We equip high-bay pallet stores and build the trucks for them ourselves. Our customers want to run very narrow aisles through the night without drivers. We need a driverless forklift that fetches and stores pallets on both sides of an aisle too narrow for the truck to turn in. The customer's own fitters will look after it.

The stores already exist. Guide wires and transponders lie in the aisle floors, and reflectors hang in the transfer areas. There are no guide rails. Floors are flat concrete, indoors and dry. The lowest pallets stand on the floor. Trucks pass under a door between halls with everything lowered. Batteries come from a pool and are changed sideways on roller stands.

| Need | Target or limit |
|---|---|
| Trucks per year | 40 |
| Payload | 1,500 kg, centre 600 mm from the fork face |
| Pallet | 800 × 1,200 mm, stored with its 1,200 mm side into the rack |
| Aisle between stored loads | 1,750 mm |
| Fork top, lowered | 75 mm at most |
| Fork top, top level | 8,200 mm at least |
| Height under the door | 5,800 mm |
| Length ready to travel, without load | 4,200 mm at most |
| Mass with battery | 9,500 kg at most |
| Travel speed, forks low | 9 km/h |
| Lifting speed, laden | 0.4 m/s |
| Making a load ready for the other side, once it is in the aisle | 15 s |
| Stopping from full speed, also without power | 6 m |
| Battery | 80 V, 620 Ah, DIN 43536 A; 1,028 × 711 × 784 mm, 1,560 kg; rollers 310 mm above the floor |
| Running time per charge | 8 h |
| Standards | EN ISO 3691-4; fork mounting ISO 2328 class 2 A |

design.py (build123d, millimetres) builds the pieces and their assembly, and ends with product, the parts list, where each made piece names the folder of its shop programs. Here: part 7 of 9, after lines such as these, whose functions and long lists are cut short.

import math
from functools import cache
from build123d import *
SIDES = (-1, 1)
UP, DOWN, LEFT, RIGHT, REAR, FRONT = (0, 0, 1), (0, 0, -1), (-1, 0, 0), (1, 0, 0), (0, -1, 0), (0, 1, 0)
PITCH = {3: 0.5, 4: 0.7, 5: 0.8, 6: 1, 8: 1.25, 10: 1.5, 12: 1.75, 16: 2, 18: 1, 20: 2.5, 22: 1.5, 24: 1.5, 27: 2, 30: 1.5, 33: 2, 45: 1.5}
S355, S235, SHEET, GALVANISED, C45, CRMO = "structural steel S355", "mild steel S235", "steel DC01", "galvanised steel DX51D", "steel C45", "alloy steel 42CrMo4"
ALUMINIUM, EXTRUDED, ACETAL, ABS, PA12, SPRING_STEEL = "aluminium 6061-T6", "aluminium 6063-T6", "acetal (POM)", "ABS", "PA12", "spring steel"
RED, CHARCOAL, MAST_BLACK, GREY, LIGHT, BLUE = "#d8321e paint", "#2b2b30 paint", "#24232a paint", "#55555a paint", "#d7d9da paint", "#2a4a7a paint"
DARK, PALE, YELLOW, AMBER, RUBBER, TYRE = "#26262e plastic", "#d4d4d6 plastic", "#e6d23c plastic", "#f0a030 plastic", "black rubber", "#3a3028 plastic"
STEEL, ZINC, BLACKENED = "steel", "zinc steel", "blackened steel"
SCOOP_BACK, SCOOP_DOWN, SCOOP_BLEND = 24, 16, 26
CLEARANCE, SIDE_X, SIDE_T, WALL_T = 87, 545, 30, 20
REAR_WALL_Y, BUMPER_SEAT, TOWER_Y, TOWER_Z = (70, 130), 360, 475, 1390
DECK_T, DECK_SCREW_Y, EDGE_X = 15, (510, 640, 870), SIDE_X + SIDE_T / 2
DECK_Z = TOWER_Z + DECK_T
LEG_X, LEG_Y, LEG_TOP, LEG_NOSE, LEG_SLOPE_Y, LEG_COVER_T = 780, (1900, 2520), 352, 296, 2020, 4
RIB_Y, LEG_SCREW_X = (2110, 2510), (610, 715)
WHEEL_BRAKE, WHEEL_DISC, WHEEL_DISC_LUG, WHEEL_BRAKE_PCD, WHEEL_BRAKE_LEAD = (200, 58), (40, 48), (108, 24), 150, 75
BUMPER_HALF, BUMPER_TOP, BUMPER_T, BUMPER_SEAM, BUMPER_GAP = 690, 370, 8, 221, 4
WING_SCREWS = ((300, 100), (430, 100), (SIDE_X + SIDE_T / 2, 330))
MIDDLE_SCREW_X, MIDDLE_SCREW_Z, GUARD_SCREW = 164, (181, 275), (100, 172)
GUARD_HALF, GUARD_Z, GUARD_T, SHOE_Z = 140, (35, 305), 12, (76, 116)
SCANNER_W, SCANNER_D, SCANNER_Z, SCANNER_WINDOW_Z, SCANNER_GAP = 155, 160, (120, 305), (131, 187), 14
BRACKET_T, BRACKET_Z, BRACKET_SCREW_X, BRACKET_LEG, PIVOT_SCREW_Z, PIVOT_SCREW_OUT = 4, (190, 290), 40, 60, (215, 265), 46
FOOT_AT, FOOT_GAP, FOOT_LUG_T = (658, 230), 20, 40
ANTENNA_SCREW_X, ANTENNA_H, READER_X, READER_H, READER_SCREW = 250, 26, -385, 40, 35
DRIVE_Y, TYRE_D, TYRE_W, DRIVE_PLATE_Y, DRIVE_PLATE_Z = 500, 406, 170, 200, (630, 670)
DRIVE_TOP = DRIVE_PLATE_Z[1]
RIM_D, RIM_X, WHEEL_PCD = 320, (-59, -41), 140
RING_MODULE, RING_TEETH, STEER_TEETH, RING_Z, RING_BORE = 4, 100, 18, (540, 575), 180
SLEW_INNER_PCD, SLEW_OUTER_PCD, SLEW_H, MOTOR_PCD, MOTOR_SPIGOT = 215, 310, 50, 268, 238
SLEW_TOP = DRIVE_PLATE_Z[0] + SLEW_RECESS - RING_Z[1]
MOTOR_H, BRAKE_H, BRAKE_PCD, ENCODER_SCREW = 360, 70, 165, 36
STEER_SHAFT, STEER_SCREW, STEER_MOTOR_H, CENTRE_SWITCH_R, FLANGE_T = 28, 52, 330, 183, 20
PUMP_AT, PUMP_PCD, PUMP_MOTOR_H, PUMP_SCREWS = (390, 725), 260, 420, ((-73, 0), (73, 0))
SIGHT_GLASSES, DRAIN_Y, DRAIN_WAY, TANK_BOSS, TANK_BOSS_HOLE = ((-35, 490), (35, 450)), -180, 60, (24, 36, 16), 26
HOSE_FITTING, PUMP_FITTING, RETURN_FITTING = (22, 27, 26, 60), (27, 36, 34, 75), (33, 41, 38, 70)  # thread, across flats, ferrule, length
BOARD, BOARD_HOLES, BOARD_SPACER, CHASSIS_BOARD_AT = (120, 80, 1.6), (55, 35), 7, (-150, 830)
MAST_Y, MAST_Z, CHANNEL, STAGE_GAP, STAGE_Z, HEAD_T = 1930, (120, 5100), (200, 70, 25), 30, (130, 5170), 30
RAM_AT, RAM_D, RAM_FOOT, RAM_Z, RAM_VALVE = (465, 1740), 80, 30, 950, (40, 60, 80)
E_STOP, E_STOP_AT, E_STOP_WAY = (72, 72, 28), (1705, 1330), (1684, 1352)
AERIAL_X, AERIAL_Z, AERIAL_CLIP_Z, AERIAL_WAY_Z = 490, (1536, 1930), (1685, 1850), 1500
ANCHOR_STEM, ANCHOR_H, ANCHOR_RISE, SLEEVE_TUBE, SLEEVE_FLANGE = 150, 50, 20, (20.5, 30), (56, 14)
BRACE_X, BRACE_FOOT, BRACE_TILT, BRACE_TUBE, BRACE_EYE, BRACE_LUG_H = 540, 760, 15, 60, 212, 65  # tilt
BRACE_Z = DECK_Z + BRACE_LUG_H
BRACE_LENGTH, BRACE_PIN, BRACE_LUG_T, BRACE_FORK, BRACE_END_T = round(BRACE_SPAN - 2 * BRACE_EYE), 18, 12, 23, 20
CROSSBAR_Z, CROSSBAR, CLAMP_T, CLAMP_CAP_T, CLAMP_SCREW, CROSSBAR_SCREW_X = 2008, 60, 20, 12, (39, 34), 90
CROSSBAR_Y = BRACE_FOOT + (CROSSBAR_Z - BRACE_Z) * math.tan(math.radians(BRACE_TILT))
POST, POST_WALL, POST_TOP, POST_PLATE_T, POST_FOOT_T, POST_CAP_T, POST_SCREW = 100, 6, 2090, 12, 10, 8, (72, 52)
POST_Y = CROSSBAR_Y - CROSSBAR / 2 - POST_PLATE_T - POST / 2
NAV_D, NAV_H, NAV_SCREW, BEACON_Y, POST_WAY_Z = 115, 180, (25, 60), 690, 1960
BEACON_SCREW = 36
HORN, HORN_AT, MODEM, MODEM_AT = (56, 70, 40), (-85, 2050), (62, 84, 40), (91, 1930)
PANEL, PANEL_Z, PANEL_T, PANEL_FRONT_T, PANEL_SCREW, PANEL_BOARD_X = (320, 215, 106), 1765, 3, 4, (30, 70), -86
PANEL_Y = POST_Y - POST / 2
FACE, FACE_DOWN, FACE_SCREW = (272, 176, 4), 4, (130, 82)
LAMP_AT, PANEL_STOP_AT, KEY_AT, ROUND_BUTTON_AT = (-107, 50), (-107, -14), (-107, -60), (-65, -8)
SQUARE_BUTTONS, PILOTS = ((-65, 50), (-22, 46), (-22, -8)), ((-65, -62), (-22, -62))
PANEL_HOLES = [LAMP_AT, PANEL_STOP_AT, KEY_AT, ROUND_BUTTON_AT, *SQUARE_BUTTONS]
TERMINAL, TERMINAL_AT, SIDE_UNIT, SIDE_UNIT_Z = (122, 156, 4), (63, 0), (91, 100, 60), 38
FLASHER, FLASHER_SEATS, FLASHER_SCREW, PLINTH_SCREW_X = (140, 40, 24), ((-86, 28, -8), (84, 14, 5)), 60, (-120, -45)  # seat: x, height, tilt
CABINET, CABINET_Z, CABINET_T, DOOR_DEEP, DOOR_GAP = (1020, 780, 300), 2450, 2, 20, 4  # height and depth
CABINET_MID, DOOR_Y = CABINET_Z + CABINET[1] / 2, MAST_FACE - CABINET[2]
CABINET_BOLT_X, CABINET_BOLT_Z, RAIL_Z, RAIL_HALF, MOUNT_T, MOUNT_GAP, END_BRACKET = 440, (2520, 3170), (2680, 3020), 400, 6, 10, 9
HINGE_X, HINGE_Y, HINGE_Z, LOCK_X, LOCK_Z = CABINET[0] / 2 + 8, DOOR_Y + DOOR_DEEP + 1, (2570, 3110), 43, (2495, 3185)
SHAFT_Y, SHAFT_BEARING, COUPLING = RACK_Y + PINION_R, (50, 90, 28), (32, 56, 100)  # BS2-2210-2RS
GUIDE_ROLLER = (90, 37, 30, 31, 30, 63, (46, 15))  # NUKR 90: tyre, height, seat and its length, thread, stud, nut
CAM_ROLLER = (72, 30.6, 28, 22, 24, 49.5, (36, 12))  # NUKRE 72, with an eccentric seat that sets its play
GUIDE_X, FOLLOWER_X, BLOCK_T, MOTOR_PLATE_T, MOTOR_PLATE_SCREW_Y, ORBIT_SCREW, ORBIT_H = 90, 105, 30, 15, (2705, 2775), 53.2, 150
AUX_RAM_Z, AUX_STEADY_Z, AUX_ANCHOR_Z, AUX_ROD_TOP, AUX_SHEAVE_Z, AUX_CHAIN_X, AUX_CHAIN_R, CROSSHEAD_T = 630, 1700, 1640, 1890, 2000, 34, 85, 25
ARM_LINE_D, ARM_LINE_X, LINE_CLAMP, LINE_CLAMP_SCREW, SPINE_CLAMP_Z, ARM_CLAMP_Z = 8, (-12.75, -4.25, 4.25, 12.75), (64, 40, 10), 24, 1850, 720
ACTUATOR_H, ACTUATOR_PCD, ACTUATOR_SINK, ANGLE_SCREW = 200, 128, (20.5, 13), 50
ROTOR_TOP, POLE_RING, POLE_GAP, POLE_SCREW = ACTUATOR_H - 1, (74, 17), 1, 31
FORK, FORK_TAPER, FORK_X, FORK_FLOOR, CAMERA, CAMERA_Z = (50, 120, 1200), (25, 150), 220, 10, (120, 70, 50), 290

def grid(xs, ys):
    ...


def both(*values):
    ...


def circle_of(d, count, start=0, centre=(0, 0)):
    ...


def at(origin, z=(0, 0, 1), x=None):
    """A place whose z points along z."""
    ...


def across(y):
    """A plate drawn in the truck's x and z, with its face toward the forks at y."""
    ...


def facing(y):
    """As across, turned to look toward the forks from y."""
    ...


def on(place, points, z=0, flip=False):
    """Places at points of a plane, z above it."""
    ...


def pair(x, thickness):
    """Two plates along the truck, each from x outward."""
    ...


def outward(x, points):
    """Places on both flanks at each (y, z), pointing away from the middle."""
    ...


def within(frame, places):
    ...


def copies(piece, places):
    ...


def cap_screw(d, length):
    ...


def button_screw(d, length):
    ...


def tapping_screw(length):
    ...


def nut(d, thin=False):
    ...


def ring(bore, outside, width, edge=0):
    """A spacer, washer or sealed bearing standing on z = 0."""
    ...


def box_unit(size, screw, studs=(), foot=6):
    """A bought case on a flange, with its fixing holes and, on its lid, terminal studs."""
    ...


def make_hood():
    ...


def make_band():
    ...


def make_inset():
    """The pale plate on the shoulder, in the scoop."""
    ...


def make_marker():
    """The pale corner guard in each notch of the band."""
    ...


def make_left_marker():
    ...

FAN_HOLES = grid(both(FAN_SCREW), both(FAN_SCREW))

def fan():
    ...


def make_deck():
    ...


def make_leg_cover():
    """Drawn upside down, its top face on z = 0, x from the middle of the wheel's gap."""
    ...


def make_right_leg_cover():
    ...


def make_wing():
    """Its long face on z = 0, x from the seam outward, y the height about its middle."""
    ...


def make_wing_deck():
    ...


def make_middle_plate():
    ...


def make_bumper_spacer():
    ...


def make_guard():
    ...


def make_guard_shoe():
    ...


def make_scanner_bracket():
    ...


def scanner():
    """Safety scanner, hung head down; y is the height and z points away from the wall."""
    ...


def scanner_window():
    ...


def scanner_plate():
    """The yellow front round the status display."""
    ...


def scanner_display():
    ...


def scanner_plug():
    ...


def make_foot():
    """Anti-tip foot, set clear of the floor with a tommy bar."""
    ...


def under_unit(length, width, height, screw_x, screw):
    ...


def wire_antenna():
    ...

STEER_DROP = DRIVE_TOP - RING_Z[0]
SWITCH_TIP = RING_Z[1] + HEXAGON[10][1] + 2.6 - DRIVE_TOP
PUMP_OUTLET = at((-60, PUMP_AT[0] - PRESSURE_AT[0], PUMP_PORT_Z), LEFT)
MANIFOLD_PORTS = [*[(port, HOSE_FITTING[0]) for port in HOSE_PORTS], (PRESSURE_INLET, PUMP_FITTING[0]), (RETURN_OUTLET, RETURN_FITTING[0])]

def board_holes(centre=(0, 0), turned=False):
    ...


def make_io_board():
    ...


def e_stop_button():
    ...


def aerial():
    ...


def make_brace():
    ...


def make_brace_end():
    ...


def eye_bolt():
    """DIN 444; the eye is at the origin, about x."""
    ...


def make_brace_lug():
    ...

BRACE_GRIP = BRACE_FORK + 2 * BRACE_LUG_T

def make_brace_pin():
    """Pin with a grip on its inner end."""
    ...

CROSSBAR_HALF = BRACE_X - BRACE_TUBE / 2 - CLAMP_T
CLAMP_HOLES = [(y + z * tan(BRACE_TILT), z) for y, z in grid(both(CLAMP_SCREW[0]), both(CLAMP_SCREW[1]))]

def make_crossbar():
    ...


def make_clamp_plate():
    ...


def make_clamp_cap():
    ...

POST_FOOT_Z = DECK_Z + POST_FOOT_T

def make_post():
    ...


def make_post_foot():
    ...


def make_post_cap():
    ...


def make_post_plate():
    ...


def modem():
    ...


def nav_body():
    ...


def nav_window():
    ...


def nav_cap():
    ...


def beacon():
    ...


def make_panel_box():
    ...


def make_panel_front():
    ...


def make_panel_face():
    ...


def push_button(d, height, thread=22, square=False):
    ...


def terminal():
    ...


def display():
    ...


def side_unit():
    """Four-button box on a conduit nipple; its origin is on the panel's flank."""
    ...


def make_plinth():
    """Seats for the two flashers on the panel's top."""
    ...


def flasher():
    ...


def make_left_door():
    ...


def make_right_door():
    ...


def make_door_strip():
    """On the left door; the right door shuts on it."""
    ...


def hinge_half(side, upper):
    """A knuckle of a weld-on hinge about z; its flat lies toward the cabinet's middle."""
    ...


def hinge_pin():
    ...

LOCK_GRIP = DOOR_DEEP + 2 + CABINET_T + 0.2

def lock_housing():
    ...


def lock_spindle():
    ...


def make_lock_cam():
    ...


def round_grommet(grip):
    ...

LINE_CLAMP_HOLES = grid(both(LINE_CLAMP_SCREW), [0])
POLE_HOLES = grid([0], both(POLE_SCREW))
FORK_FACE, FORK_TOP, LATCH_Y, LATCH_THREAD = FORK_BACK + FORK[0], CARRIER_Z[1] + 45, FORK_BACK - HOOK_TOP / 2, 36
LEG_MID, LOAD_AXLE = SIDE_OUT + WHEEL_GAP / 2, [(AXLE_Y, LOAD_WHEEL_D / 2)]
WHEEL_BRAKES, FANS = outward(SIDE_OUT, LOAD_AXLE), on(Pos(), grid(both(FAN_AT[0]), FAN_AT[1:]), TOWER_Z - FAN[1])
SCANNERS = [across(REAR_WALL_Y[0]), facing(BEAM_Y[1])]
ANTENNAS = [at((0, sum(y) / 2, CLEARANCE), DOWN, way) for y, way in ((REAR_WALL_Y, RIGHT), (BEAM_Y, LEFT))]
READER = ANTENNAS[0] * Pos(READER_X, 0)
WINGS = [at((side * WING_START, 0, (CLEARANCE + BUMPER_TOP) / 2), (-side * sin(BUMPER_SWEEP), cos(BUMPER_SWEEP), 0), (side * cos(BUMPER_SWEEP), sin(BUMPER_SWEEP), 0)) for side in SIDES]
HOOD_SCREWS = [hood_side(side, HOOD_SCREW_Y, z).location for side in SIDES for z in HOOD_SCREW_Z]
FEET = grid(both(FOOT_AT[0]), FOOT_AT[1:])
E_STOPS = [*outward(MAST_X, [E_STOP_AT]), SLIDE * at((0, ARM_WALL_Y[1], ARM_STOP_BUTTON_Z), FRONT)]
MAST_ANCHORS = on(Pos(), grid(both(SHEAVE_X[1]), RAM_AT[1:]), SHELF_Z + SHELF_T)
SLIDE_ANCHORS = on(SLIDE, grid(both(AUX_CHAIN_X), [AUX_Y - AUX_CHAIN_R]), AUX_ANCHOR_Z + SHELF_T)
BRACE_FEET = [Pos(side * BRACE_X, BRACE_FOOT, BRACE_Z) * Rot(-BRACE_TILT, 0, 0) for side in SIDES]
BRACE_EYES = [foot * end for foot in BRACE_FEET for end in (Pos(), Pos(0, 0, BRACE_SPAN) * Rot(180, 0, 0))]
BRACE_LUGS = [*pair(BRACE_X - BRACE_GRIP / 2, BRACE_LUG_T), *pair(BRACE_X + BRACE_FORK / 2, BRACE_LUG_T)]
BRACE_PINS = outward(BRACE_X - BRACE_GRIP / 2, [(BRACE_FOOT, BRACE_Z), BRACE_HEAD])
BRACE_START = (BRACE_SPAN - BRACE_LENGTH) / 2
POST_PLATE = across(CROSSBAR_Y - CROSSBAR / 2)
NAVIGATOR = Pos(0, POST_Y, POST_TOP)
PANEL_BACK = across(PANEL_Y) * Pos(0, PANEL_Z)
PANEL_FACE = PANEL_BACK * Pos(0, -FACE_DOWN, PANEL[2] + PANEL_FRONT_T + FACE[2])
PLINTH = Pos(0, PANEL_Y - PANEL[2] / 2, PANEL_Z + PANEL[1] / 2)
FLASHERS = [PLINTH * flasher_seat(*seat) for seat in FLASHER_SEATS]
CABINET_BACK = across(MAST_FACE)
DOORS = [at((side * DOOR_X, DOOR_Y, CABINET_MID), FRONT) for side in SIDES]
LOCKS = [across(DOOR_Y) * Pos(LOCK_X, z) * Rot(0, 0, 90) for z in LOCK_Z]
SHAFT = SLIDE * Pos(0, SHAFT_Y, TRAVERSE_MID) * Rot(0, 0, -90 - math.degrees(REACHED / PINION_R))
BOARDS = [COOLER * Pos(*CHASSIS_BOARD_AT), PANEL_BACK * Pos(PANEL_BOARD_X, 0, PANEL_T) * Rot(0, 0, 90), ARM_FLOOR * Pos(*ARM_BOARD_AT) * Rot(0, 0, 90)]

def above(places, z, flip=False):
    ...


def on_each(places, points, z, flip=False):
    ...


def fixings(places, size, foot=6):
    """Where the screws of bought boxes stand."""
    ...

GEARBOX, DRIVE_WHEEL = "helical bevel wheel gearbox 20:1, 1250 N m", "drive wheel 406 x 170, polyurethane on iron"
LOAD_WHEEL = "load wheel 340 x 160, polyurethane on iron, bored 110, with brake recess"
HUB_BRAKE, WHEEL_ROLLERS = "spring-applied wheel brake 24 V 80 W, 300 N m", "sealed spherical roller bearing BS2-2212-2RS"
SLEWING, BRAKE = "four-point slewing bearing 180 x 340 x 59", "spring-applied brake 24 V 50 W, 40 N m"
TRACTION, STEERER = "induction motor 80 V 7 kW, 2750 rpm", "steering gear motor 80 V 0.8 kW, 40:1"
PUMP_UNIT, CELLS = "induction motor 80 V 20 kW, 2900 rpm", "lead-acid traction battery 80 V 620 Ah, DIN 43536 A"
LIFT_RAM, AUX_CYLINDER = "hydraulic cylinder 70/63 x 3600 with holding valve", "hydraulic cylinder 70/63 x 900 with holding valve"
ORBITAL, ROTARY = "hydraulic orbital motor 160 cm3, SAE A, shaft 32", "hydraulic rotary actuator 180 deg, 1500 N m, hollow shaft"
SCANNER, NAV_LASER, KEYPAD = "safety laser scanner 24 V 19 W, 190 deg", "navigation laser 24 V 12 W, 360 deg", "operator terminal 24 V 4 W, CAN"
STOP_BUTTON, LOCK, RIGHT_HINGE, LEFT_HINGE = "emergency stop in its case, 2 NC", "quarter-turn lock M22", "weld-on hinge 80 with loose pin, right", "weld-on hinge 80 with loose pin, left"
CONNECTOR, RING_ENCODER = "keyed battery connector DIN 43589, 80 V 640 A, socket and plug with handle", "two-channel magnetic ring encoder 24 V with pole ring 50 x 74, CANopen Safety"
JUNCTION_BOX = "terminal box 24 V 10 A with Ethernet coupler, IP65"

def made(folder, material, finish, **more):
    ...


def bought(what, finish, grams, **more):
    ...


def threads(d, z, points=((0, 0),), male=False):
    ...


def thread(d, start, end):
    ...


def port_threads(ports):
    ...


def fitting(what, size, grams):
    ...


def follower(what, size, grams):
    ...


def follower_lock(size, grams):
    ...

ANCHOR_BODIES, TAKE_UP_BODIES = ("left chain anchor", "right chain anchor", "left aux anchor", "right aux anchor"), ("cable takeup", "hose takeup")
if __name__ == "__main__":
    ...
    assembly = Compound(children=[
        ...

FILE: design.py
        *copies(cap_screw(10, 30), on(CABINET_BACK, grid(both(CABINET_BOLT_X), CABINET_BOLT_Z), CABINET_T + MOUNT_GAP + MOUNT_T)),  # Cap screw M10x30
        DOORS[0] * make_left_door(),  # Left door-1
        across(DOOR_Y + DOOR_DEEP + CABINET_T) * Pos(0, CABINET_MID) * make_door_strip(),  # Door strip-1
        *copies(hinge_half(-1, True), [Pos(-HINGE_X, HINGE_Y, z) for z in HINGE_Z]),  # Left hinge sleeve
        DOORS[1] * make_right_door(),  # Right door-1
        *copies(hinge_half(1, True), [Pos(HINGE_X, HINGE_Y, z) for z in HINGE_Z]),  # Right hinge sleeve
        *copies(lock_housing(), LOCKS),  # Lock housing
        *copies(lock_spindle(), LOCKS),  # Lock spindle
        *copies(ring(22, 29, 5), above(LOCKS, -CABINET_T, True)),  # Lock nut
        *copies(make_lock_cam(), above(LOCKS, -LOCK_GRIP - 4)),  # Lock cam
        *copies(ring(5.3, 15, 1.2), above(LOCKS, -LOCK_GRIP - 4, True)),  # Cam washer
        *copies(button_screw(5, 12), above(LOCKS, -LOCK_GRIP - 5.2, True)),  # Cam screw
        *copies(hinge_pin(), [Pos(-HINGE_X, HINGE_Y, z) for z in HINGE_Z]),  # Left hinge pin
        *copies(hinge_pin(), [Pos(HINGE_X, HINGE_Y, z) for z in HINGE_Z]),  # Right hinge pin
        CABINET_BACK * Pos(AERIAL_X, 0) * aerial(),  # Aerial-1
        *copies(cap_screw(6, 16), on(CABINET_BACK, grid([AERIAL_X + 26], AERIAL_CLIP_Z), 6)),  # Cap screw M6x16
        *copies(box_unit(E_STOP, 5), E_STOPS),  # Stop case
        *copies(e_stop_button(), E_STOPS),  # Stop button
        *copies(cap_screw(5, 16), fixings(E_STOPS, E_STOP)),  # Cap screw M5x16

        # Deck, braces and crossbar
        Pos(0, 0, TOWER_Z) * make_deck(),  # Deck-1
        *copies(make_brace_lug(), [lug * Pos(BRACE_FOOT, BRACE_Z) for lug in BRACE_LUGS]),  # Brace lug
        *copies(fan(), FANS),  # Fan
        *copies(cap_screw(5, 70), on_each(FANS, FAN_HOLES, 0, True)),  # Fan screw
        *copies(cap_screw(12, 35), on(Pos(), grid(both(EDGE_X), DECK_SCREW_Y), DECK_Z)),  # Cap screw M12x35
        *copies(make_brace(), above(BRACE_FEET, BRACE_START)),  # Brace
        *copies(make_brace_end(), above(BRACE_EYES, BRACE_START - BRACE_END_T)),  # Brace end
        *copies(nut(20), above(BRACE_EYES, BRACE_START - BRACE_END_T, True)),  # Brace nut
        *copies(eye_bolt(), BRACE_EYES),  # Eye bolt
        *copies(make_brace_pin(), BRACE_PINS),  # Brace pin
        *copies(ring(8.4, 30, 2), above(BRACE_PINS, BRACE_GRIP)),  # Brace pin washer
        *copies(button_screw(8, 16), above(BRACE_PINS, BRACE_GRIP + 2)),  # Button screw M8x16
        at((-CROSSBAR_HALF, CROSSBAR_Y, CROSSBAR_Z), RIGHT) * make_crossbar(),  # Crossbar-1
        *copies(make_clamp_plate(), [plate * Pos(CROSSBAR_Y, CROSSBAR_Z) for plate in pair(CROSSBAR_HALF, CLAMP_T)]),  # Clamp plate
        *copies(make_clamp_cap(), [plate * Pos(CROSSBAR_Y, CROSSBAR_Z) for plate in pair(BRACE_X + BRACE_TUBE / 2, CLAMP_CAP_T)]),  # Clamp cap
        *copies(cap_screw(10, 90), outward(BRACE_X + BRACE_TUBE / 2 + CLAMP_CAP_T, [(CROSSBAR_Y + y, CROSSBAR_Z + z) for y, z in CLAMP_HOLES])),  # Clamp screw

        # Post, navigation laser and panel
        Pos(0, POST_Y, POST_FOOT_Z) * make_post(),  # Post-1
        Pos(0, POST_Y, DECK_Z) * make_post_foot(),  # Post foot-1
        POST_PLATE * make_post_plate(),  # Post plate-1

        NAVIGATOR * Pos(0, 0, -POST_CAP_T) * make_post_cap(),  # Post cap-1
        *copies(cap_screw(10, 25), on(Pos(0, POST_Y), grid(both(POST_SCREW[0]), both(POST_SCREW[1])), POST_FOOT_Z)),  # Post screw
        *copies(cap_screw(10, 16), on(facing(CROSSBAR_Y), grid(both(CROSSBAR_SCREW_X), [CROSSBAR_Z]), 4 - CROSSBAR / 2)),  # Crossbar screw
        POST_PLATE * Pos(*HORN_AT, POST_PLATE_T) * box_unit(HORN, 4),  # Horn-1
        *copies(cap_screw(4, 12), fixings([POST_PLATE * Pos(*HORN_AT, POST_PLATE_T)], HORN)),  # Cap screw M4x12
        POST_PLATE * Pos(*MODEM_AT, POST_PLATE_T) * modem(),  # Modem-1
        *copies(cap_screw(4, 12), fixings([POST_PLATE * Pos(*MODEM_AT, POST_PLATE_T)], MODEM)),  # Cap screw M4x12
        NAVIGATOR * nav_body(),  # Laser body-1
        NAVIGATOR * nav_window(),  # Laser window-1
        NAVIGATOR * nav_cap(),  # Laser cap-1
        *copies(cap_screw(6, 40), on(NAVIGATOR, grid(both(NAV_SCREW[0]), both(NAV_SCREW[1])), 34)),  # Cap screw M6x40
        Pos(0, BEACON_Y, DECK_Z) * beacon(),  # Beacon-1
        *copies(cap_screw(4, 10), on(Pos(0, BEACON_Y, DECK_Z), grid(both(BEACON_SCREW), [0]), 4)),  # Beacon screw
        PANEL_BACK * make_panel_box(),  # Panel box-1
        PANEL_BACK * Pos(0, 0, PANEL[2]) * make_panel_front(),  # Panel front-1
        PLINTH * make_plinth(),  # Plinth-1
        *copies(tapping_screw(13), on(PLINTH, grid(PLINTH_SCREW_X, [0]), -PANEL_T, True)),  # Flasher screw
        *copies(flasher(), FLASHERS),  # Flasher
        *copies(tapping_screw(13), on_each(FLASHERS, grid(both(FLASHER_SCREW), [0]), 5)),  # Flasher screw
        PANEL_BACK * Pos(PANEL[0] / 2, SIDE_UNIT_Z, PANEL[2] / 2) * side_unit(),  # Button box-1
        PANEL_BACK * at((PANEL[0] / 2 - PANEL_T, SIDE_UNIT_Z, PANEL[2] / 2), LEFT) * ring(22, 29, 5),  # Button nut-1
        *copies(ring(3.2, 6, BOARD_SPACER), on(BOARDS[1], board_holes())),  # Board spacer
        BOARDS[1] * Pos(0, 0, BOARD_SPACER) * make_io_board(),  # Panel board-1
        *copies(cap_screw(3, 12), on(BOARDS[1], board_holes(), BOARD_SPACER + BOARD[2])),  # Panel board screw
        *copies(button_screw(6, 10), on(PANEL_BACK, grid(both(PANEL_SCREW[0]), both(PANEL_SCREW[1])), PANEL_T)),  # Panel screw
        PANEL_BACK * Pos(0, 0, PANEL_T) * round_grommet(PANEL_T + POST_WALL),  # Panel grommet-1
        across(PANEL_Y) * Pos(0, POST_WAY_Z) * round_grommet(POST_WALL),  # Post grommet-1
        PANEL_FACE * Pos(0, 0, -FACE[2]) * make_panel_face(),  # Panel face-1
        PANEL_FACE * Pos(*LAMP_AT) * push_button(40, 14),  # Panel lamp-1
        PANEL_FACE * Pos(*PANEL_STOP_AT) * push_button(38, 26),  # Panel stop button-1
        PANEL_FACE * Pos(*KEY_AT) * push_button(30, 14),  # Key switch-1
        PANEL_FACE * Pos(*ROUND_BUTTON_AT) * push_button(30, 10),  # Round button-1
        *copies(push_button(30, 9, square=True), on(PANEL_FACE, SQUARE_BUTTONS)),  # Square button
        *copies(ring(22, 29, 5), on(PANEL_FACE, PANEL_HOLES, -FACE[2], True)),  # Button nut
        *copies(push_button(14, 6, thread=8), on(PANEL_FACE, PILOTS)),  # Pilot lamp
        *copies(nut(8, thin=True), on(PANEL_FACE, PILOTS, -FACE[2], True)),  # Pilot nut
        PANEL_FACE * Pos(*TERMINAL_AT) * terminal(),  # Terminal-1
        PANEL_FACE * Pos(*TERMINAL_AT) * display(),  # Display-1
        *copies(button_screw(4, 8), fixings([PANEL_FACE * Pos(*TERMINAL_AT)], TERMINAL, TERMINAL[2])),  # Face screw
        *copies(button_screw(4, 8), on(PANEL_FACE, grid(both(FACE_SCREW[0]), both(FACE_SCREW[1])))),  # Face screw

        # Scanners, antennas and bumper
        *copies(make_scanner_bracket(), SCANNERS),  # Scanner bracket
        *copies(cap_screw(8, 16), on_each(SCANNERS, grid(both(BRACKET_SCREW_X), [sum(BRACKET_Z) / 2]), BRACKET_T)),  # Bracket screw
        *copies(scanner(), SCANNERS),  # Scanner body
        *copies(scanner_window(), SCANNERS),  # Scanner window
        *copies(scanner_plate(), SCANNERS),  # Scanner front
        *copies(scanner_display(), SCANNERS),  # Scanner display
        *copies(scanner_plug(), SCANNERS),  # Scanner plug
        *copies(button_screw(6, 12), [place for frame in SCANNERS for place in within(frame, outward(SCANNER_W / 2 + BRACKET_T, grid(PIVOT_SCREW_Z, [PIVOT_SCREW_OUT])))]),  # Button screw M6x12
        *copies(wire_antenna(), ANTENNAS),  # Wire antenna
        *copies(button_screw(8, 40), on_each(ANTENNAS, grid(both(ANTENNA_SCREW_X), [0]), ANTENNA_H)),  # Antenna screw
        READER * under_unit(100, 56, READER_H, READER_SCREW, 6),  # Transponder reader-1
        *copies(button_screw(6, 50), on(READER, grid(both(READER_SCREW), [0]), READER_H)),  # Reader screw
        *copies(nut(20, thin=True), on(Pos(), FEET, CLEARANCE, True)),  # Foot nut
        *copies(make_foot(), on(Pos(), FEET, FOOT_GAP)),  # Foot
        *copies(make_wing(), WINGS),  # Wing
        *copies(make_wing_deck(), [Pos(0, 0, BUMPER_TOP) * Rot(0, 180, 0), Pos(0, 0, BUMPER_SEAT)]),  # Wing deck
        *copies(cap_screw(12, 30), on(Pos(), [(side * x, y) for side in SIDES for x, y in WING_SCREWS], BUMPER_TOP)),  # Wing screw
        *copies(make_bumper_spacer(), on(SCANNERS[0], grid(both(MIDDLE_SCREW_X), MIDDLE_SCREW_Z))),  # Bumper spacer
        across(BUMPER_T) * make_middle_plate(),  # Middle plate-1
        *copies(button_screw(10, 90), on(across(0), grid(both(MIDDLE_SCREW_X), MIDDLE_SCREW_Z))),  # Middle plate screw
        across(0) * make_guard(),  # Guard-1
        Pos(0, -GUARD_T, SHOE_Z[0]) * make_guard_shoe(),  # Guard shoe-1
        *copies(button_screw(8, 20), on(across(0), grid(both(GUARD_SCREW[0]), GUARD_SCREW[1:]), GUARD_T)),  # Guard screw

        # Covers
        Pos(-LEG_MID, 0, LEG_TOP + LEG_COVER_T) * Rot(0, 180, 0) * make_leg_cover(),  # Leg cover-1
        Pos(LEG_MID, 0, LEG_TOP + LEG_COVER_T) * Rot(0, 180, 0) * make_right_leg_cover(),  # Right leg cover-1
        *copies(button_screw(8, 16), on(Pos(), grid(both(*LEG_SCREW_X), RIB_Y), LEG_TOP + LEG_COVER_T)),  # Button screw M8x16
        Pos() * make_hood(),  # Hood-1
        Pos() * make_band(),  # Band-1
        Pos(0, SCOOP_BACK, -SCOOP_DOWN) * make_inset(),  # Inset-1
        Pos() * make_marker(),  # Marker-1
        Pos() * make_left_marker(),  # Left marker-1
        *copies(ring(8.4, 24, 2), HOOD_SCREWS),  # Hood washer
        *copies(button_screw(8, 16), above(HOOD_SCREWS, 2)),  # Button screw M8x16
    ])

    SHEAVE_BODIES = ("left hose sheave", "right hose sheave", "left chain sheave", "right chain sheave")
    KEY_WAY = [round(v, 4) for v in Plane(SHAFT).x_dir]
    AUX_SHEAVE_BODIES = ("left aux sheave", "right aux sheave")
    # Each sprung anchor: its body, the body that it slides in, its place, the number of its spring and sleeve, and that of its stem and nuts
    SPRUNG_ANCHORS = list(zip(ANCHOR_BODIES, ("chassis", "chassis", "slide", "slide"), MAST_ANCHORS + SLIDE_ANCHORS, (1, 2, 3, 4), (1, 2, 5, 6)))
    ANCHOR_PLATES = {"chassis": "Anchor shelf-1", "slide": "Aux anchor plate-1"}
    product = {
        "name": "Driverless very-narrow-aisle truck",
        "yearly": 40,
        "pieces": {
            "Side plate": made("side_plate", S355, CHARCOAL),
            "Floor": made("floor", S355, CHARCOAL),
            "Bulkhead": made("bulkhead", S355, CHARCOAL),
            "Mast wall": made("mast_wall", S355, CHARCOAL),
            "Rear wall": made("rear_wall", S355, CHARCOAL),
            "Bearer": made("bearer", S355, CHARCOAL),
            "Drive plate": made("drive_plate", S355, CHARCOAL, threads=threads(18, (0, DRIVE_TOP - DRIVE_PLATE_Z[0]), [(0, DRIVE_Y - CENTRE_SWITCH_R)])),
            "Inner wheel plate": made("inner_wheel_plate", S355, CHARCOAL),
            "Cross beam": made("cross_beam", S355, CHARCOAL),
            "Leg rib": made("leg_rib", S355, CHARCOAL),
            "Leg end": made("leg_end", S355, CHARCOAL),
            "Outer wheel plate": made("outer_wheel_plate", S355, CHARCOAL),
            "Foot lug": made("foot_lug", S355, CHARCOAL, threads=threads(20, (0, FOOT_LUG_T))),
            "Hood tab": made("hood_tab", S355, CHARCOAL),
            "Mast seat": made("mast_seat", S355, CHARCOAL),
            "Battery guide": made("battery_guide", S355, CHARCOAL),
            "Mast down switch": bought("inductive safety switch 24 V, range 15", YELLOW, 160),
            "Switch screw": {"bought": "ISO4762 M4x16"},
            "Wheel hub": bought(LOAD_WHEEL, GREY, 35000, material="cast iron"),
            "Load tyre": bought(LOAD_WHEEL, TYRE, 7500, material="polyurethane"),
            "Wheel bearing inner ring": bought(WHEEL_ROLLERS, STEEL, 750, material="steel"),
            "Wheel bearing outer ring": bought(WHEEL_ROLLERS, STEEL, 550, material="steel"),
            "Wheel sleeve": made("wheel_sleeve", S355, BLACKENED),
            "Wheel spacer": made("wheel_spacer", S355, BLACKENED),
            "Wheel brake magnet": bought(HUB_BRAKE, ZINC, 10500, material="steel", threads=threads(10, (0, 20), circle_of(WHEEL_BRAKE_PCD, 4, 45))),
            "Wheel brake disc": bought(HUB_BRAKE, BLACKENED, 1100, material="steel"),
            "Wheel brake screw": {"bought": "ISO4762 M10x45"},
            "Axle": made("axle", C45, BLACKENED),
            "Axle washer": made("axle_washer", S355, ZINC),
            "Wheel bolt": {"bought": "ISO4017 M16x35"},
            "Ballast": made("ballast", S235, CHARCOAL),
            "Ballast bolt": {"bought": "ISO4017 M20x70"},
            "Gearbox housing": bought(GEARBOX, GREY, 48000, material="cast iron", threads=threads(12, (RING_Z[0], 512), circle_of(SLEW_INNER_PCD, 8, 22.5))),
            "Gearbox input": bought(GEARBOX, STEEL, 2600, material="steel"),
            "Bevel shaft": bought(GEARBOX, STEEL, 12000, material="steel"),
            "Wheel shaft": bought(GEARBOX, STEEL, 13000, material="steel", threads=threads(16, (RIM_X[0], -76), circle_of(WHEEL_PCD, 5))),
            "Upright shaft bearing": bought(GEARBOX, STEEL, 420, material="steel"),
            "Inner wheel shaft bearing": bought(GEARBOX, STEEL, 540, material="steel"),
            "Outer wheel shaft bearing": bought(GEARBOX, STEEL, 900, material="steel"),
            "Wheel shaft seal": bought(GEARBOX, RUBBER, 45, material="rubber NBR"),
            "Drive rim": bought(DRIVE_WHEEL, GREY, 24000, material="cast iron"),
            "Drive tyre": bought(DRIVE_WHEEL, TYRE, 9500, material="polyurethane"),
            "Ring gear": made("ring_gear", C45, STEEL),
            "Centre mark": {"bought": "ISO4017 M10x16"},
            "Slewing inner ring": bought(SLEWING, STEEL, 10000, material="steel"),
            "Slewing outer ring": bought(SLEWING, STEEL, 13000, material="steel", threads=threads(12, (SLEW_TOP, 5), circle_of(SLEW_OUTER_PCD, 8, 22.5))),
            "Ring gear screw": {"bought": "ISO4762 M12x110"},
            "Slewing screw": {"bought": "ISO4762 M12x70"},
            "Traction stator": bought(TRACTION, BLUE, 42000, material="aluminium", threads=threads(8, (MOTOR_H, MOTOR_H - 20), circle_of(BRAKE_PCD, 3, 90))),
            "Traction rotor": bought(TRACTION, STEEL, 24000, material="steel"),
            "Motor screw": {"bought": "ISO4762 M10x40"},
            "Brake magnet": bought(BRAKE, ZINC, 9000, material="steel", threads=threads(4, (BRAKE_H, BRAKE_H - 12), grid(both(ENCODER_SCREW), [0]))),
            "Brake disc": bought(BRAKE, BLACKENED, 700, material="aluminium"),
            "Brake screw": {"bought": "ISO4762 M8x85"},
            "Traction encoder": bought("two-channel safety encoder 24 V, 1024 lines", "aluminium", 250, material="aluminium"),
            "Cap screw M4x12": {"bought": "ISO4762 M4x12"},
            "Steering motor": bought(STEERER, BLUE, 15000, material="aluminium", threads=threads(4, (STEER_MOTOR_H, STEER_MOTOR_H - 12), grid(both(ENCODER_SCREW), [0]))),
            "Steering shaft": bought(STEERER, STEEL, 2600, material="steel", threads=threads(8, (1 - STEER_DROP, 24 - STEER_DROP))),
            "Steering pinion": made("steering_pinion", CRMO, STEEL),
            "Pinion washer": made("pinion_washer", S355, ZINC),
            "Cap screw M8x20": {"bought": "ISO4762 M8x20"},
            "Steering encoder": bought("two-channel safety encoder 24 V", "aluminium", 250, material="aluminium"),
            "Centre switch": bought("inductive switch M18 x 1, 24 V, range 5", ZINC, 90, material="brass", threads=threads(18, (12, SWITCH_TIP), male=True)),
            "Centre switch nut": bought("lock nut M18 x 1", ZINC, 7, material="brass", threads=threads(18, (0, 4))),
            "Cooling plate": made("cooling_plate", ALUMINIUM, "aluminium"),
            "Traction inverter": bought("traction inverter 80 V 350 A with brake output and safe torque off, CAN", DARK, 5200),
            "Cap screw M6x16": {"bought": "ISO4762 M6x16"},
            "Pump inverter": bought("pump inverter 80 V 550 A with safe torque off, CAN", DARK, 6000),
            "Steering inverter": bought("steering inverter 80 V 40 A with safe torque off, CAN", DARK, 1300),
            "Converter": bought("isolated converter 80 V to 24 V 25 A", "aluminium", 1800),
            "Contactor": bought("line contactor 80 V 600 A, coil 24 V", DARK, 1900),
            "Main fuse": bought("fuse 500 A in its holder", PALE, 350),
            "Traction fuse": bought("fuse 80 V 200 A in its holder", PALE, 330),
            "Drive junction box": bought("terminal box 24 V 10 A, IP65", YELLOW, 350),
            "Control fuse": bought("fuse 80 V 15 A in its holder", PALE, 150),
            "Steering fuse": bought("fuse 80 V 40 A in its holder", PALE, 150),
            "Key fuse": bought("fuse 80 V 2 A in its holder", PALE, 150),
            "Key contactor": bought("contactor 80 V 40 A, coil 80 V 5 W", DARK, 350),
            "Steering contactor": bought("contactor 80 V 80 A, coil 24 V 5 W", DARK, 350),
            "Board spacer": bought("spacer 3.2 x 6 x 7", "white plastic", 0.2, material="PA6"),
            "Chassis board": made("io_board", "FR4", "green plastic"),
            "Board screw": {"bought": "ISO4762 M3x16"},
            "Cap screw M10x30": {"bought": "ISO4762 M10x30"},
            "Pump motor": bought(PUMP_UNIT, BLUE, 52000, material="aluminium", threads=threads(12, (-10, 15), PUMP_SCREWS)),
            "Pump rotor": bought(PUMP_UNIT, STEEL, 30000, material="steel"),
            "Gear pump": bought("internal gear pump 33 cm3, 180 bar, SAE B", GREY, 12000, material="cast iron", threads=port_threads([(PUMP_OUTLET, PUMP_FITTING[0])])),
            "Cap screw M12x40": {"bought": "ISO4762 M12x40"},
            "Tank base": made("tank_base", S235, CHARCOAL),
            "Tank baffle": made("tank_baffle", S235, CHARCOAL),
            "Tank shell": made("tank_shell", S235, CHARCOAL),
            "Tank end": made("tank_end", S235, CHARCOAL),
            "Tank side": made("tank_side", S235, CHARCOAL),
            "Tank port side": made("tank_port_side", S235, CHARCOAL),
            "Filter flange": made("filter_flange", S235, CHARCOAL),
            "Suction port": made("suction_port", S355, CHARCOAL),
            "Tank boss": bought("weld socket M24 x 1.5", CHARCOAL, 70, material="steel", threads=threads(TANK_BOSS[0], (TANK_BOSS[2], 0))),
            "Sight glass": bought("oil sight glass M24 x 1.5 with NBR seal", "aluminium", 20, material="aluminium", threads=threads(TANK_BOSS[0], (0, -12), male=True)),
            "Drain plug": bought("magnetic drain plug DIN 908 M24 x 1.5 with NBR seal", ZINC, 60, material="steel", threads=threads(TANK_BOSS[0], (0, -14), male=True)),
            "Return filter": bought("tank-top return filter 100 l/min with filler, breather and down pipe", "aluminium", 2000, material="aluminium"),
            "Tank screw": {"bought": "ISO4762 M8x25"},
            "Lift manifold": bought("manifold with lift, lowering, relief and head supply valves, coils 24 V 16 W", ZINC, 29000, material="steel", threads=port_threads(MANIFOLD_PORTS)),
            "Manifold screw": {"bought": "ISO4762 M8x130"},
            "Hose fitting": fitting("crimped hose fitting 15L", HOSE_FITTING, 190),
            "Return fitting": fitting("crimped hose fitting 28L", RETURN_FITTING, 430),
            "Pressure elbow": fitting("crimped hose elbow 25S, 90 deg,", PUMP_FITTING, 850),
            "Pressure fitting": fitting("crimped hose fitting 25S", PUMP_FITTING, 420),
            "Battery socket": bought(CONNECTOR, DARK, 900),
            "Battery plug": bought(CONNECTOR, DARK, 1000),
            "Window plate": made("window_plate", S355, MAST_BLACK),
            "Cheek": made("cheek", S355, MAST_BLACK),
            "Tie": made("tie", S355, MAST_BLACK),
            "Top tie": made("top_tie", S355, MAST_BLACK),
            "Ram foot": made("ram_foot", S355, MAST_BLACK),
            "Anchor shelf": made("anchor_shelf", S355, MAST_BLACK),
            "Top rib": made("top_rib", S355, MAST_BLACK),
            "Gear plate": made("gear_plate", S355, MAST_BLACK),
            "Mast channel": made("mast_channel", S355, MAST_BLACK),
            "Mast collar": made("mast_collar", S355, MAST_BLACK),
            "Brace lug": made("brace_lug", S355, MAST_BLACK),
            "Lift barrel": bought(LIFT_RAM, MAST_BLACK, 44000, material="steel", threads=threads(16, (0, 30))),
            "Lift rod": bought(LIFT_RAM, "chrome", 102000, material="steel", threads=threads(16, (STAGE_Z[1] - RAM_Z, STAGE_Z[1] - RAM_Z - 34))),
            "Ram bolt": {"bought": "ISO4017 M16x55"},
            "Ram strap": made("ram_strap", S355, BLACKENED),
            "Ram strap screw": {"bought": "ISO4762 M6x65"},
            "Anchor lock nut": {"bought": "ISO4035 M20"},
            "Chain anchor": bought("leaf chain anchor M20", BLACKENED, 520, material="steel", threads=threads(20, (-ANCHOR_STEM, 0), male=True)),
            "Anchor nut": {"bought": "ISO4032 M20"},
            "Anchor spring": made("anchor_spring", SPRING_STEEL, ZINC),
            "Anchor sleeve": made("anchor_sleeve", S355, ZINC),
            "Takeup": made("take_up", S355, ZINC),
            "Takeup spring": made("take_up_spring", SPRING_STEEL, ZINC),
            "Takeup bolt": bought("hexagon bolt DIN 931 M12 x 300", ZINC, 280, material="steel", threads=threads(12, (-251, -300), male=True)),
            "Takeup nut": {"bought": "ISO4032 M12"},
            "Cable clamp": bought("twin clamp half DIN 3015-3 group 2, for cables 12 and 8", DARK, 17, material="PP"),
            "Hose clamp": bought("twin clamp half DIN 3015-3 group 2, for two hoses 16", DARK, 14, material="PP"),
            "Clamp cover": bought("cover plate DIN 3015-3 group 2", ZINC, 55, material="steel"),
            "Clamp bolt": {"bought": "ISO4017 M8x55", "finish": ZINC},
            "Clamp nut": {"bought": "ISO4032 M8"},
            "Slack chain switch": bought("inductive safety switch 24 V, range 5, two outputs", YELLOW, 110),
            "Height encoder": bought("two-channel draw-wire encoder 24 V, 7.5 m, CANopen Safety", DARK, 1600),
            "Cap screw M5x12": {"bought": "ISO4762 M5x12"},
            "Terminal box": bought(JUNCTION_BOX, DARK, 700),
            "Head plate": made("head_plate", S355, MAST_BLACK),
            "Stage channel": made("stage_channel", S355, MAST_BLACK),
            "Stage tie": made("stage_tie", S355, MAST_BLACK),
            "Sheave lug": made("sheave_lug", S355, MAST_BLACK),
            "Mast stub": made("mast_stub", S355, STEEL),
            "Mast roller": bought("mast roller 70 x 149.5 x 32, sealed", STEEL, 3100, material="steel"),
            "Mast roller clip": bought("circlip DIN 471 70", BLACKENED, 22, material="spring steel", flexible=True),
            "Thrust shim": made("thrust_shim", SHEET, STEEL),
            "Thrust holder": made("thrust_holder", S355, BLACKENED),
            "Thrust screw": {"bought": "ISO4762 M10x35"},
            "Thrust pin": made("thrust_pin", C45, BLACKENED),
            "Thrust roller": bought("support roller NUTR 3072", STEEL, 700, material="steel"),
            "Thrust clip": bought("circlip DIN 471 30", BLACKENED, 4, material="spring steel", flexible=True),
            "Line sheave": made("line_sheave", C45, BLACKENED),
            "Mast sheave": made("mast_sheave", C45, BLACKENED),
            "Sheave bearing inner ring": bought("double-row ball bearing 3208-2RS", STEEL, 319, material="steel"),
            "Sheave bearing outer ring": bought("double-row ball bearing 3208-2RS", STEEL, 261, material="steel"),
            "Sheave spacer": made("sheave_spacer", S355, BLACKENED),
            "Sheave pin": made("sheave_pin", C45, BLACKENED),
            "Sheave pin set screw": bought("set screw ISO 4026 M8 x 30", BLACKENED, 9, material="steel", threads=threads(8, (30, 0), male=True)),
            "Shaft circlip": bought("circlip DIN 471 40", BLACKENED, 7, material="spring steel", flexible=True),
            "Head buffer": bought("rubber buffer 40 x 60, M10", RUBBER, 120, material="rubber", threads=threads(10, (0, -16), male=True)),
            "Traverse plate": made("traverse_plate", S355, MAST_BLACK),
            "Carriage plate": made("carriage_plate", S355, MAST_BLACK),
            "Anchor bar": made("anchor_bar", S355, MAST_BLACK),
            "Diaphragm": made("diaphragm", S355, MAST_BLACK),
            "Carriage deck": made("carriage_deck", S355, MAST_BLACK),
            "Chain trough": made("chain_trough", S235, MAST_BLACK),
            "Chain end": bought("end bracket with strain relief for energy chain 25 x 57", DARK, 70, material="PA6"),
            "Strain relief screw": {"bought": "ISO4762 M6x20"},
            "Reach rail": made("reach_rail", S355, MAST_BLACK),
            "Carriage stop": made("carriage_stop", S355, BLACKENED),
            "Cap screw M12x45": {"bought": "ISO4762 M12x45"},
            "Mast shim": made("mast_shim", GALVANISED, ZINC),
            "Mast bolt": {"bought": "ISO4017 M20x55"},
            "Slide web": made("slide_web", S355, MAST_BLACK),
            "Slide shelf": made("slide_shelf", S355, MAST_BLACK),
            "Roller block": made("roller_block", S355, MAST_BLACK),
            "Striker": made("striker", S355, MAST_BLACK),
            "Chain driver": made("chain_driver", S355, MAST_BLACK),
            "Aux channel": made("aux_channel", S355, MAST_BLACK),
            "Aux foot": made("aux_foot", S355, MAST_BLACK),
            "Aux steady": made("aux_steady", S355, MAST_BLACK),
            "Aux anchor plate": made("aux_anchor_plate", S355, MAST_BLACK),
            "Aux spine": made("aux_spine", S355, MAST_BLACK),
            "Aux cap": made("aux_cap", S355, MAST_BLACK),
            "Line clamp": bought("clamp base for four lines 8", DARK, 25, material="PA6"),
            "Line clamp cap": bought("tapped clamp cap for four lines 8", "aluminium", 58, material="aluminium", threads=threads(6, (LINE_CLAMP[2], 0), LINE_CLAMP_HOLES)),
            "Spine clamp screw": {"bought": "ISO4762 M6x30"},
            "Aux barrel": bought(AUX_CYLINDER, MAST_BLACK, 14000, material="steel", threads=threads(16, (0, 30))),
            "Aux rod": bought(AUX_CYLINDER, "chrome", 30000, material="steel", threads=threads(16, (AUX_ROD_TOP - AUX_RAM_Z, AUX_ROD_TOP - AUX_RAM_Z + 26), male=True)),
            "Crosshead": made("crosshead", S355, BLACKENED),
            "Crosshead pin": made("crosshead_pin", C45, BLACKENED),
            "Crosshead spacer": made("crosshead_spacer", S355, BLACKENED),
            "Aux sheave": made("aux_sheave", C45, BLACKENED),
            "Aux bearing inner ring": bought("double-row ball bearing 3206-2RS", STEEL, 160, material="steel"),
            "Aux bearing outer ring": bought("double-row ball bearing 3206-2RS", STEEL, 130, material="steel"),
            "Crosshead clip": bought("circlip DIN 471 30", BLACKENED, 4, material="spring steel", flexible=True),
            "Chain keeper": made("chain_keeper", S235, MAST_BLACK),
            "Hose stub": made("hose_stub", S355, STEEL),
            "Hose sheave": made("hose_sheave", ACETAL, "black plastic"),
            "Aux buffer": bought("rubber buffer 40 x 10, M10", RUBBER, 50, material="rubber", threads=threads(10, (0, -16), male=True)),
            "Aux encoder": bought("two-channel draw-wire encoder 24 V, 3 m, CANopen Safety", DARK, 600),
            "Cap screw M5x16": {"bought": "ISO4762 M5x16"},
            "Guide roller": follower("cam follower NUKR 90", GUIDE_ROLLER, 1950),
            "Guide roller nut": follower_lock(GUIDE_ROLLER, 130),
            "Cam roller": follower("eccentric cam follower NUKRE 72", CAM_ROLLER, 1050),
            "Cam roller nut": follower_lock(CAM_ROLLER, 60),
            "Pinion shaft": made("pinion_shaft", CRMO, STEEL),
            "Shaft bearing inner ring": bought("sealed spherical roller bearing BS2-2210-2RS", STEEL, 400, material="steel"),
            "Shaft bearing outer ring": bought("sealed spherical roller bearing BS2-2210-2RS", STEEL, 300, material="steel"),
            "Pinion key": bought("parallel key DIN 6885 A 14 x 9 x 90", STEEL, 86, material="steel"),
            "Reach pinion": made("reach_pinion", CRMO, STEEL),
            "Shaft nut": bought("self-locking nut KMK 9, M45 x 1.5", STEEL, 140, material="steel", threads=threads(45, (0, 12))),
            "Coupling key": bought("parallel key DIN 6885 A 10 x 8 x 45", STEEL, 27, material="steel"),
            "Coupling": bought("keyed sleeve coupling 32 x 56 x 100", BLACKENED, 1270, material="steel", threads=thread(8, (COUPLING[1] / 2, 0, COUPLING[2] / 4), (COUPLING[0] / 2 + 3.3, 0, COUPLING[2] / 4))),
            "Coupling screw": bought("set screw ISO 4026 M8 x 8", BLACKENED, 2, material="steel", threads=threads(8, (8, 0), male=True)),
            "Motor plate": made("motor_plate", S355, MAST_BLACK),
            "Motor plate screw": {"bought": "ISO4762 M10x35"},
            "Reach motor": bought(ORBITAL, BLUE, 5500, material="cast iron", threads=threads(4, (ORBIT_H, ORBIT_H - 12), grid(both(ENCODER_SCREW), [0]))),
            "Reach motor shaft": bought(ORBITAL, STEEL, 1300, material="steel"),
            "Cap screw M12x35": {"bought": "ISO4762 M12x35"},
            "Reach encoder": bought("two-channel multi-turn encoder 24 V, CANopen Safety", "aluminium", 250, material="aluminium"),
            "Head valves": bought("manifold with reach, auxiliary lift and holding valves, coils 24 V 16 W, CAN driver", "aluminium", 6400, material="aluminium"),
            "Head valve screw": {"bought": "ISO4762 M8x65"},
            "Head junction box": bought(JUNCTION_BOX, DARK, 450),
            "Arm plate": made("arm_plate", S355, MAST_BLACK),
            "Arm wall": made("arm_wall", S355, MAST_BLACK),
            "Arm bracket": made("arm_bracket", S355, MAST_BLACK),
            "Lower deck": made("lower_deck", S355, MAST_BLACK),
            "Upper deck": made("upper_deck", S355, MAST_BLACK),
            "Arm nose": made("arm_nose", S355, MAST_BLACK),
            "Arm stub": made("aux_stub", S355, STEEL),
            "Side roller block": made("side_roller_block", S355, MAST_BLACK),
            "Arm roller": bought("mast roller 40 x 89.5 x 22, sealed", STEEL, 800, material="steel"),
            "Cap screw M6x40": {"bought": "ISO4762 M6x40"},
            "Arm junction box": bought(JUNCTION_BOX, DARK, 330),
            "Actuator housing": bought(ROTARY, BLUE, 14000, material="steel", threads=threads(12, (0, 30), circle_of(ACTUATOR_PCD, 4, 45)) + threads(4, (ACTUATOR_H, ACTUATOR_H - 12), grid(both(ANGLE_SCREW), [0]))),
            "Actuator rotor": bought(ROTARY, STEEL, 7500, material="steel", threads=threads(4, (ROTOR_TOP, ROTOR_TOP - 12), POLE_HOLES)),
            "Angle sensor": bought(RING_ENCODER, DARK, 260, material="aluminium"),
            "Pole ring": bought(RING_ENCODER, BLACKENED, 280, material="steel"),
            "Angle sensor screw": {"bought": "ISO4762 M4x25"},
            "Actuator screw": {"bought": "ISO4762 M12x50"},
            "Arm board": made("io_board", "FR4", "green plastic"),
            "Swivel valves": bought("manifold with swivel and holding valves, coils 24 V 16 W", "aluminium", 4600, material="aluminium"),
            "Arm cover": made("arm_cover", SHEET, MAST_BLACK),
            "Button screw M6x12": {"bought": "ISO7380 M6x12"},
            "Arm grommet": bought("edge grommet 144 x 46", RUBBER, 45, material="rubber EPDM"),
            "Upper pivot bearing inner ring": bought("tapered roller bearing 33112", STEEL, 506, material="steel"),
            "Upper pivot bearing outer ring": bought("tapered roller bearing 33112", STEEL, 414, material="steel"),
            "Lower pivot bearing inner ring": bought("tapered roller bearing 33210", STEEL, 484, material="steel"),
            "Lower pivot bearing outer ring": bought("tapered roller bearing 33210", STEEL, 396, material="steel"),
            "Upper seal ring": made("upper_seal_ring", S355, BLACKENED),
            "Lower seal ring": made("lower_seal_ring", S355, BLACKENED),
            "Carrier frame": made("carrier_frame", S355, MAST_BLACK),
            "Carrier bar": made("carrier_bar", S355, MAST_BLACK),
            "Upper lug": made("upper_lug", S355, MAST_BLACK),
            "Lower lug": made("lower_lug", S355, MAST_BLACK),
            "Pallet camera": bought("3D camera 24 V 10 W, Ethernet", DARK, 650),
            "Pallet camera screw": {"bought": "ISO4762 M5x16"},
            "Pivot": made("pivot", CRMO, STEEL),
            "Pivot key": bought("parallel key DIN 6885 A 14 x 9 x 140", STEEL, 135, material="steel"),
            "Pivot sleeve": made("pivot_sleeve", C45, BLACKENED),
            "Arm stop": made("arm_stop", S355, BLACKENED),
            "Rack": made("rack", CRMO, STEEL),
            "Rack screw": {"bought": "ISO4762 M12x60"},
            "Rack dowel": {"bought": "ISO2338 16x60"},
            "End stop": made("end_stop", S355, MAST_BLACK),
            "End stop screw": {"bought": "ISO4762 M16x45"},
            "Reach buffer": bought("rubber buffer 100 x 50, M16, 400 J", RUBBER, 650, material="rubber", threads=threads(16, (0, -25), male=True)),
            "Fork": bought("forged fork ISO 2328 2A, 120 x 50 x 1200, tapered tip", GREY, 74000, material="steel",
                           threads=thread(20, (LATCH_Y, FORK_TOP, FORK[1] / 2), (LATCH_Y, FORK_TOP - LATCH_THREAD, FORK[1] / 2))),

            "Fork latch": bought("fork latch M20 with spring pin 15", ZINC, 230, material="steel", threads=threads(20, (0, 2 - LATCH_THREAD), male=True)),
            "Fork stop screw": {"bought": "ISO4762 M12x16"},
            "Track roller": bought("conveyor roller 60 x 614, spindle 20", ZINC, 4200, material="steel"),
            "Battery tray": bought(CELLS, GREY, 200000, material="steel"),
            "Battery cells": bought(CELLS, DARK, 1360000, material="lead"),
            "Battery stop": made("battery_stop", S355, CHARCOAL),
            "Battery switch": bought("inductive safety switch 24 V, range 5, two outputs, short", YELLOW, 60),
            "Battery door": made("battery_door", SHEET, RED),
            "Button screw M8x16": {"bought": "ISO7380 M8x16"},
            "Battery lid": made("battery_lid", SHEET, RED),
            "Cable tray": made("cable_tray", GALVANISED, ZINC),
            "Cable grommet": bought("edge grommet 84 x 62", RUBBER, 35, material="rubber EPDM"),
            "Cabinet shell": made("cabinet_shell", SHEET, LIGHT),
            "Cabinet floor": made("cabinet_floor", SHEET, LIGHT),
            "Cabinet roof": made("cabinet_roof", SHEET, LIGHT),
            "Left hinge eye": bought(LEFT_HINGE, LIGHT, 70, material="steel"),
            "Right hinge eye": bought(RIGHT_HINGE, LIGHT, 70, material="steel"),
            "Mounting spacer": made("mounting_spacer", S355, ZINC),
            "Mounting plate": made("mounting_plate", ALUMINIUM, "aluminium"),
            "Mounting rail": bought("mounting rail EN 60715 35 x 7.5 x 800", ZINC, 280, material="steel"),
            "Rail screw": {"bought": "ISO7380 M5x8"},
            "Vehicle computer": bought("vehicle computer 24 V 40 W, CAN and Ethernet", "aluminium", 2800),
            "Network switch": bought("Ethernet switch 24 V 5 W, 8 ports", DARK, 450),
            "Safety controller": bought("modular safety controller 24 V 15 W", YELLOW, 1600),
            "WLAN client": bought("WLAN client 24 V 6 W, Ethernet, with aerial socket", DARK, 350),
            "Terminal strip": bought("terminal blocks 24 V 32 A, 25 ways", "grey plastic", 450),
            "Breakers": bought("eight circuit breakers 24 V, 2 to 10 A", PALE, 950),
            "Stop relays": bought("safety relays 24 V 6 A, forcibly guided", YELLOW, 800),
            "Brake module": bought("brake module 24 V 8 A with safe off-delay 0 or 4 s from its own 1 kJ capacitor", YELLOW, 900),
            "End bracket": bought("screw end bracket for rail EN 60715", "grey plastic", 15, material="PA6", threads=threads(4, (35, 7.5))),
            "End bracket screw": bought("set screw ISO 4026 M4 x 30", ZINC, 2, material="steel", threads=threads(4, (30, 0), male=True)),
            "Left door": made("left_door", SHEET, LIGHT),
            "Door strip": made("door_strip", SHEET, LIGHT),
            "Left hinge sleeve": bought(LEFT_HINGE, LIGHT, 60, material="steel"),
            "Right door": made("right_door", SHEET, LIGHT),
            "Right hinge sleeve": bought(RIGHT_HINGE, LIGHT, 60, material="steel"),
            "Lock housing": bought(LOCK, "chrome", 35, material="zinc", threads=threads(22, (0, -18), male=True)),
            "Lock spindle": bought(LOCK, "chrome", 25, material="zinc", threads=threads(5, (-LOCK_GRIP - 3.5, 10 - LOCK_GRIP))),
            "Lock nut": bought("ring nut M22 x 1.5", ZINC, 8, material="steel", threads=threads(22, (0, 5))),
            "Lock cam": made("lock_cam", S235, ZINC),
            "Cam washer": bought("washer ISO 7093 M5", ZINC, 1.5, material="steel"),
            "Cam screw": {"bought": "ISO7380 M5x12"},
            "Left hinge pin": bought(LEFT_HINGE, ZINC, 35, material="steel"),
            "Right hinge pin": bought(RIGHT_HINGE, ZINC, 35, material="steel"),
            "Aerial": bought("WLAN rod aerial with clamps", PALE, 480),
            "Stop case": bought(STOP_BUTTON, YELLOW, 160),
            "Stop button": bought(STOP_BUTTON, "red plastic", 30),
            "Deck": made("deck", S355, CHARCOAL),
            "Fan": bought("axial fan 200 x 200 x 60 with guard, 24 V 20 W, 500 m3/h", DARK, 900),
            "Fan screw": {"bought": "ISO4762 M5x70"},
            "Brace": made("brace", S235, GREY),
            "Brace end": made("brace_end", S235, GREY),
            "Brace nut": {"bought": "ISO4032 M20"},
            "Eye bolt": bought("eye bolt DIN 444 B M20 x 240", ZINC, 750, material="steel", threads=threads(20, (60, BRACE_EYE + 30), male=True)),
            "Brace pin": made("brace_pin", C45, ZINC),
            "Brace pin washer": bought("washer 8.4 x 30 x 2", ZINC, 10, material="steel"),
            "Crossbar": made("crossbar", EXTRUDED, "aluminium"),
            "Clamp plate": made("clamp_plate", ALUMINIUM, "aluminium"),
            "Clamp cap": made("clamp_cap", ALUMINIUM, "aluminium"),
            "Clamp screw": {"bought": "ISO4762 M10x90"},
            "Post": made("post", S235, MAST_BLACK),
            "Post foot": made("post_foot", S235, MAST_BLACK),
            "Post plate": made("post_plate", S235, MAST_BLACK),
            "Post cap": made("post_cap", S235, MAST_BLACK),
            "Post screw": {"bought": "ISO4762 M10x25"},
            "Crossbar screw": {"bought": "ISO4762 M10x16"},
            "Horn": bought("warning sounder 24 V 2 W", DARK, 120),
            "Modem": bought("radio modem 24 V 3 W with aerial, CAN", DARK, 250),
            "Laser body": bought(NAV_LASER, "#8c8e92 paint", 1900, material="aluminium"),
            "Laser window": bought(NAV_LASER, "#15151a plastic", 200),
            "Laser cap": bought(NAV_LASER, "#b4b6b9 paint", 300, material="aluminium"),
            "Beacon": bought("LED beacon 24 V 2 W, surface mount", AMBER, 90),
            "Beacon screw": {"bought": "ISO4762 M4x10"},
            "Panel box": made("panel_box", SHEET, MAST_BLACK),
            "Panel front": made("panel_front", S235, MAST_BLACK),
            "Plinth": made("plinth", PA12, DARK),
            "Flasher screw": {"bought": "TAPPING 3.5x13"},
            "Flasher": bought("LED direction flasher 24 V 3 W", "#3a3a3e plastic", 110),
            "Button box": bought("box with four push buttons 24 V", "#8c8e92 plastic", 380, threads=[{"male": True, "d": 22, "pitch": PITCH[22], "from": [0, 0, 0], "to": [-14, 0, 0]}]),
            "Button nut": bought("ring nut M22 x 1.5", ZINC, 8, material="steel", threads=threads(22, (0, 5))),
            "Panel board": made("io_board", "FR4", "green plastic"),
            "Panel board screw": {"bought": "ISO4762 M3x12"},
            "Panel screw": {"bought": "ISO7380 M6x10"},
            "Panel grommet": bought("rubber grommet 21 x 25 x 9", RUBBER, 3, material="rubber"),
            "Post grommet": bought("rubber grommet 21 x 25 x 6", RUBBER, 2, material="rubber"),
            "Panel face": made("panel_face", ALUMINIUM, "#8a8c90 paint"),
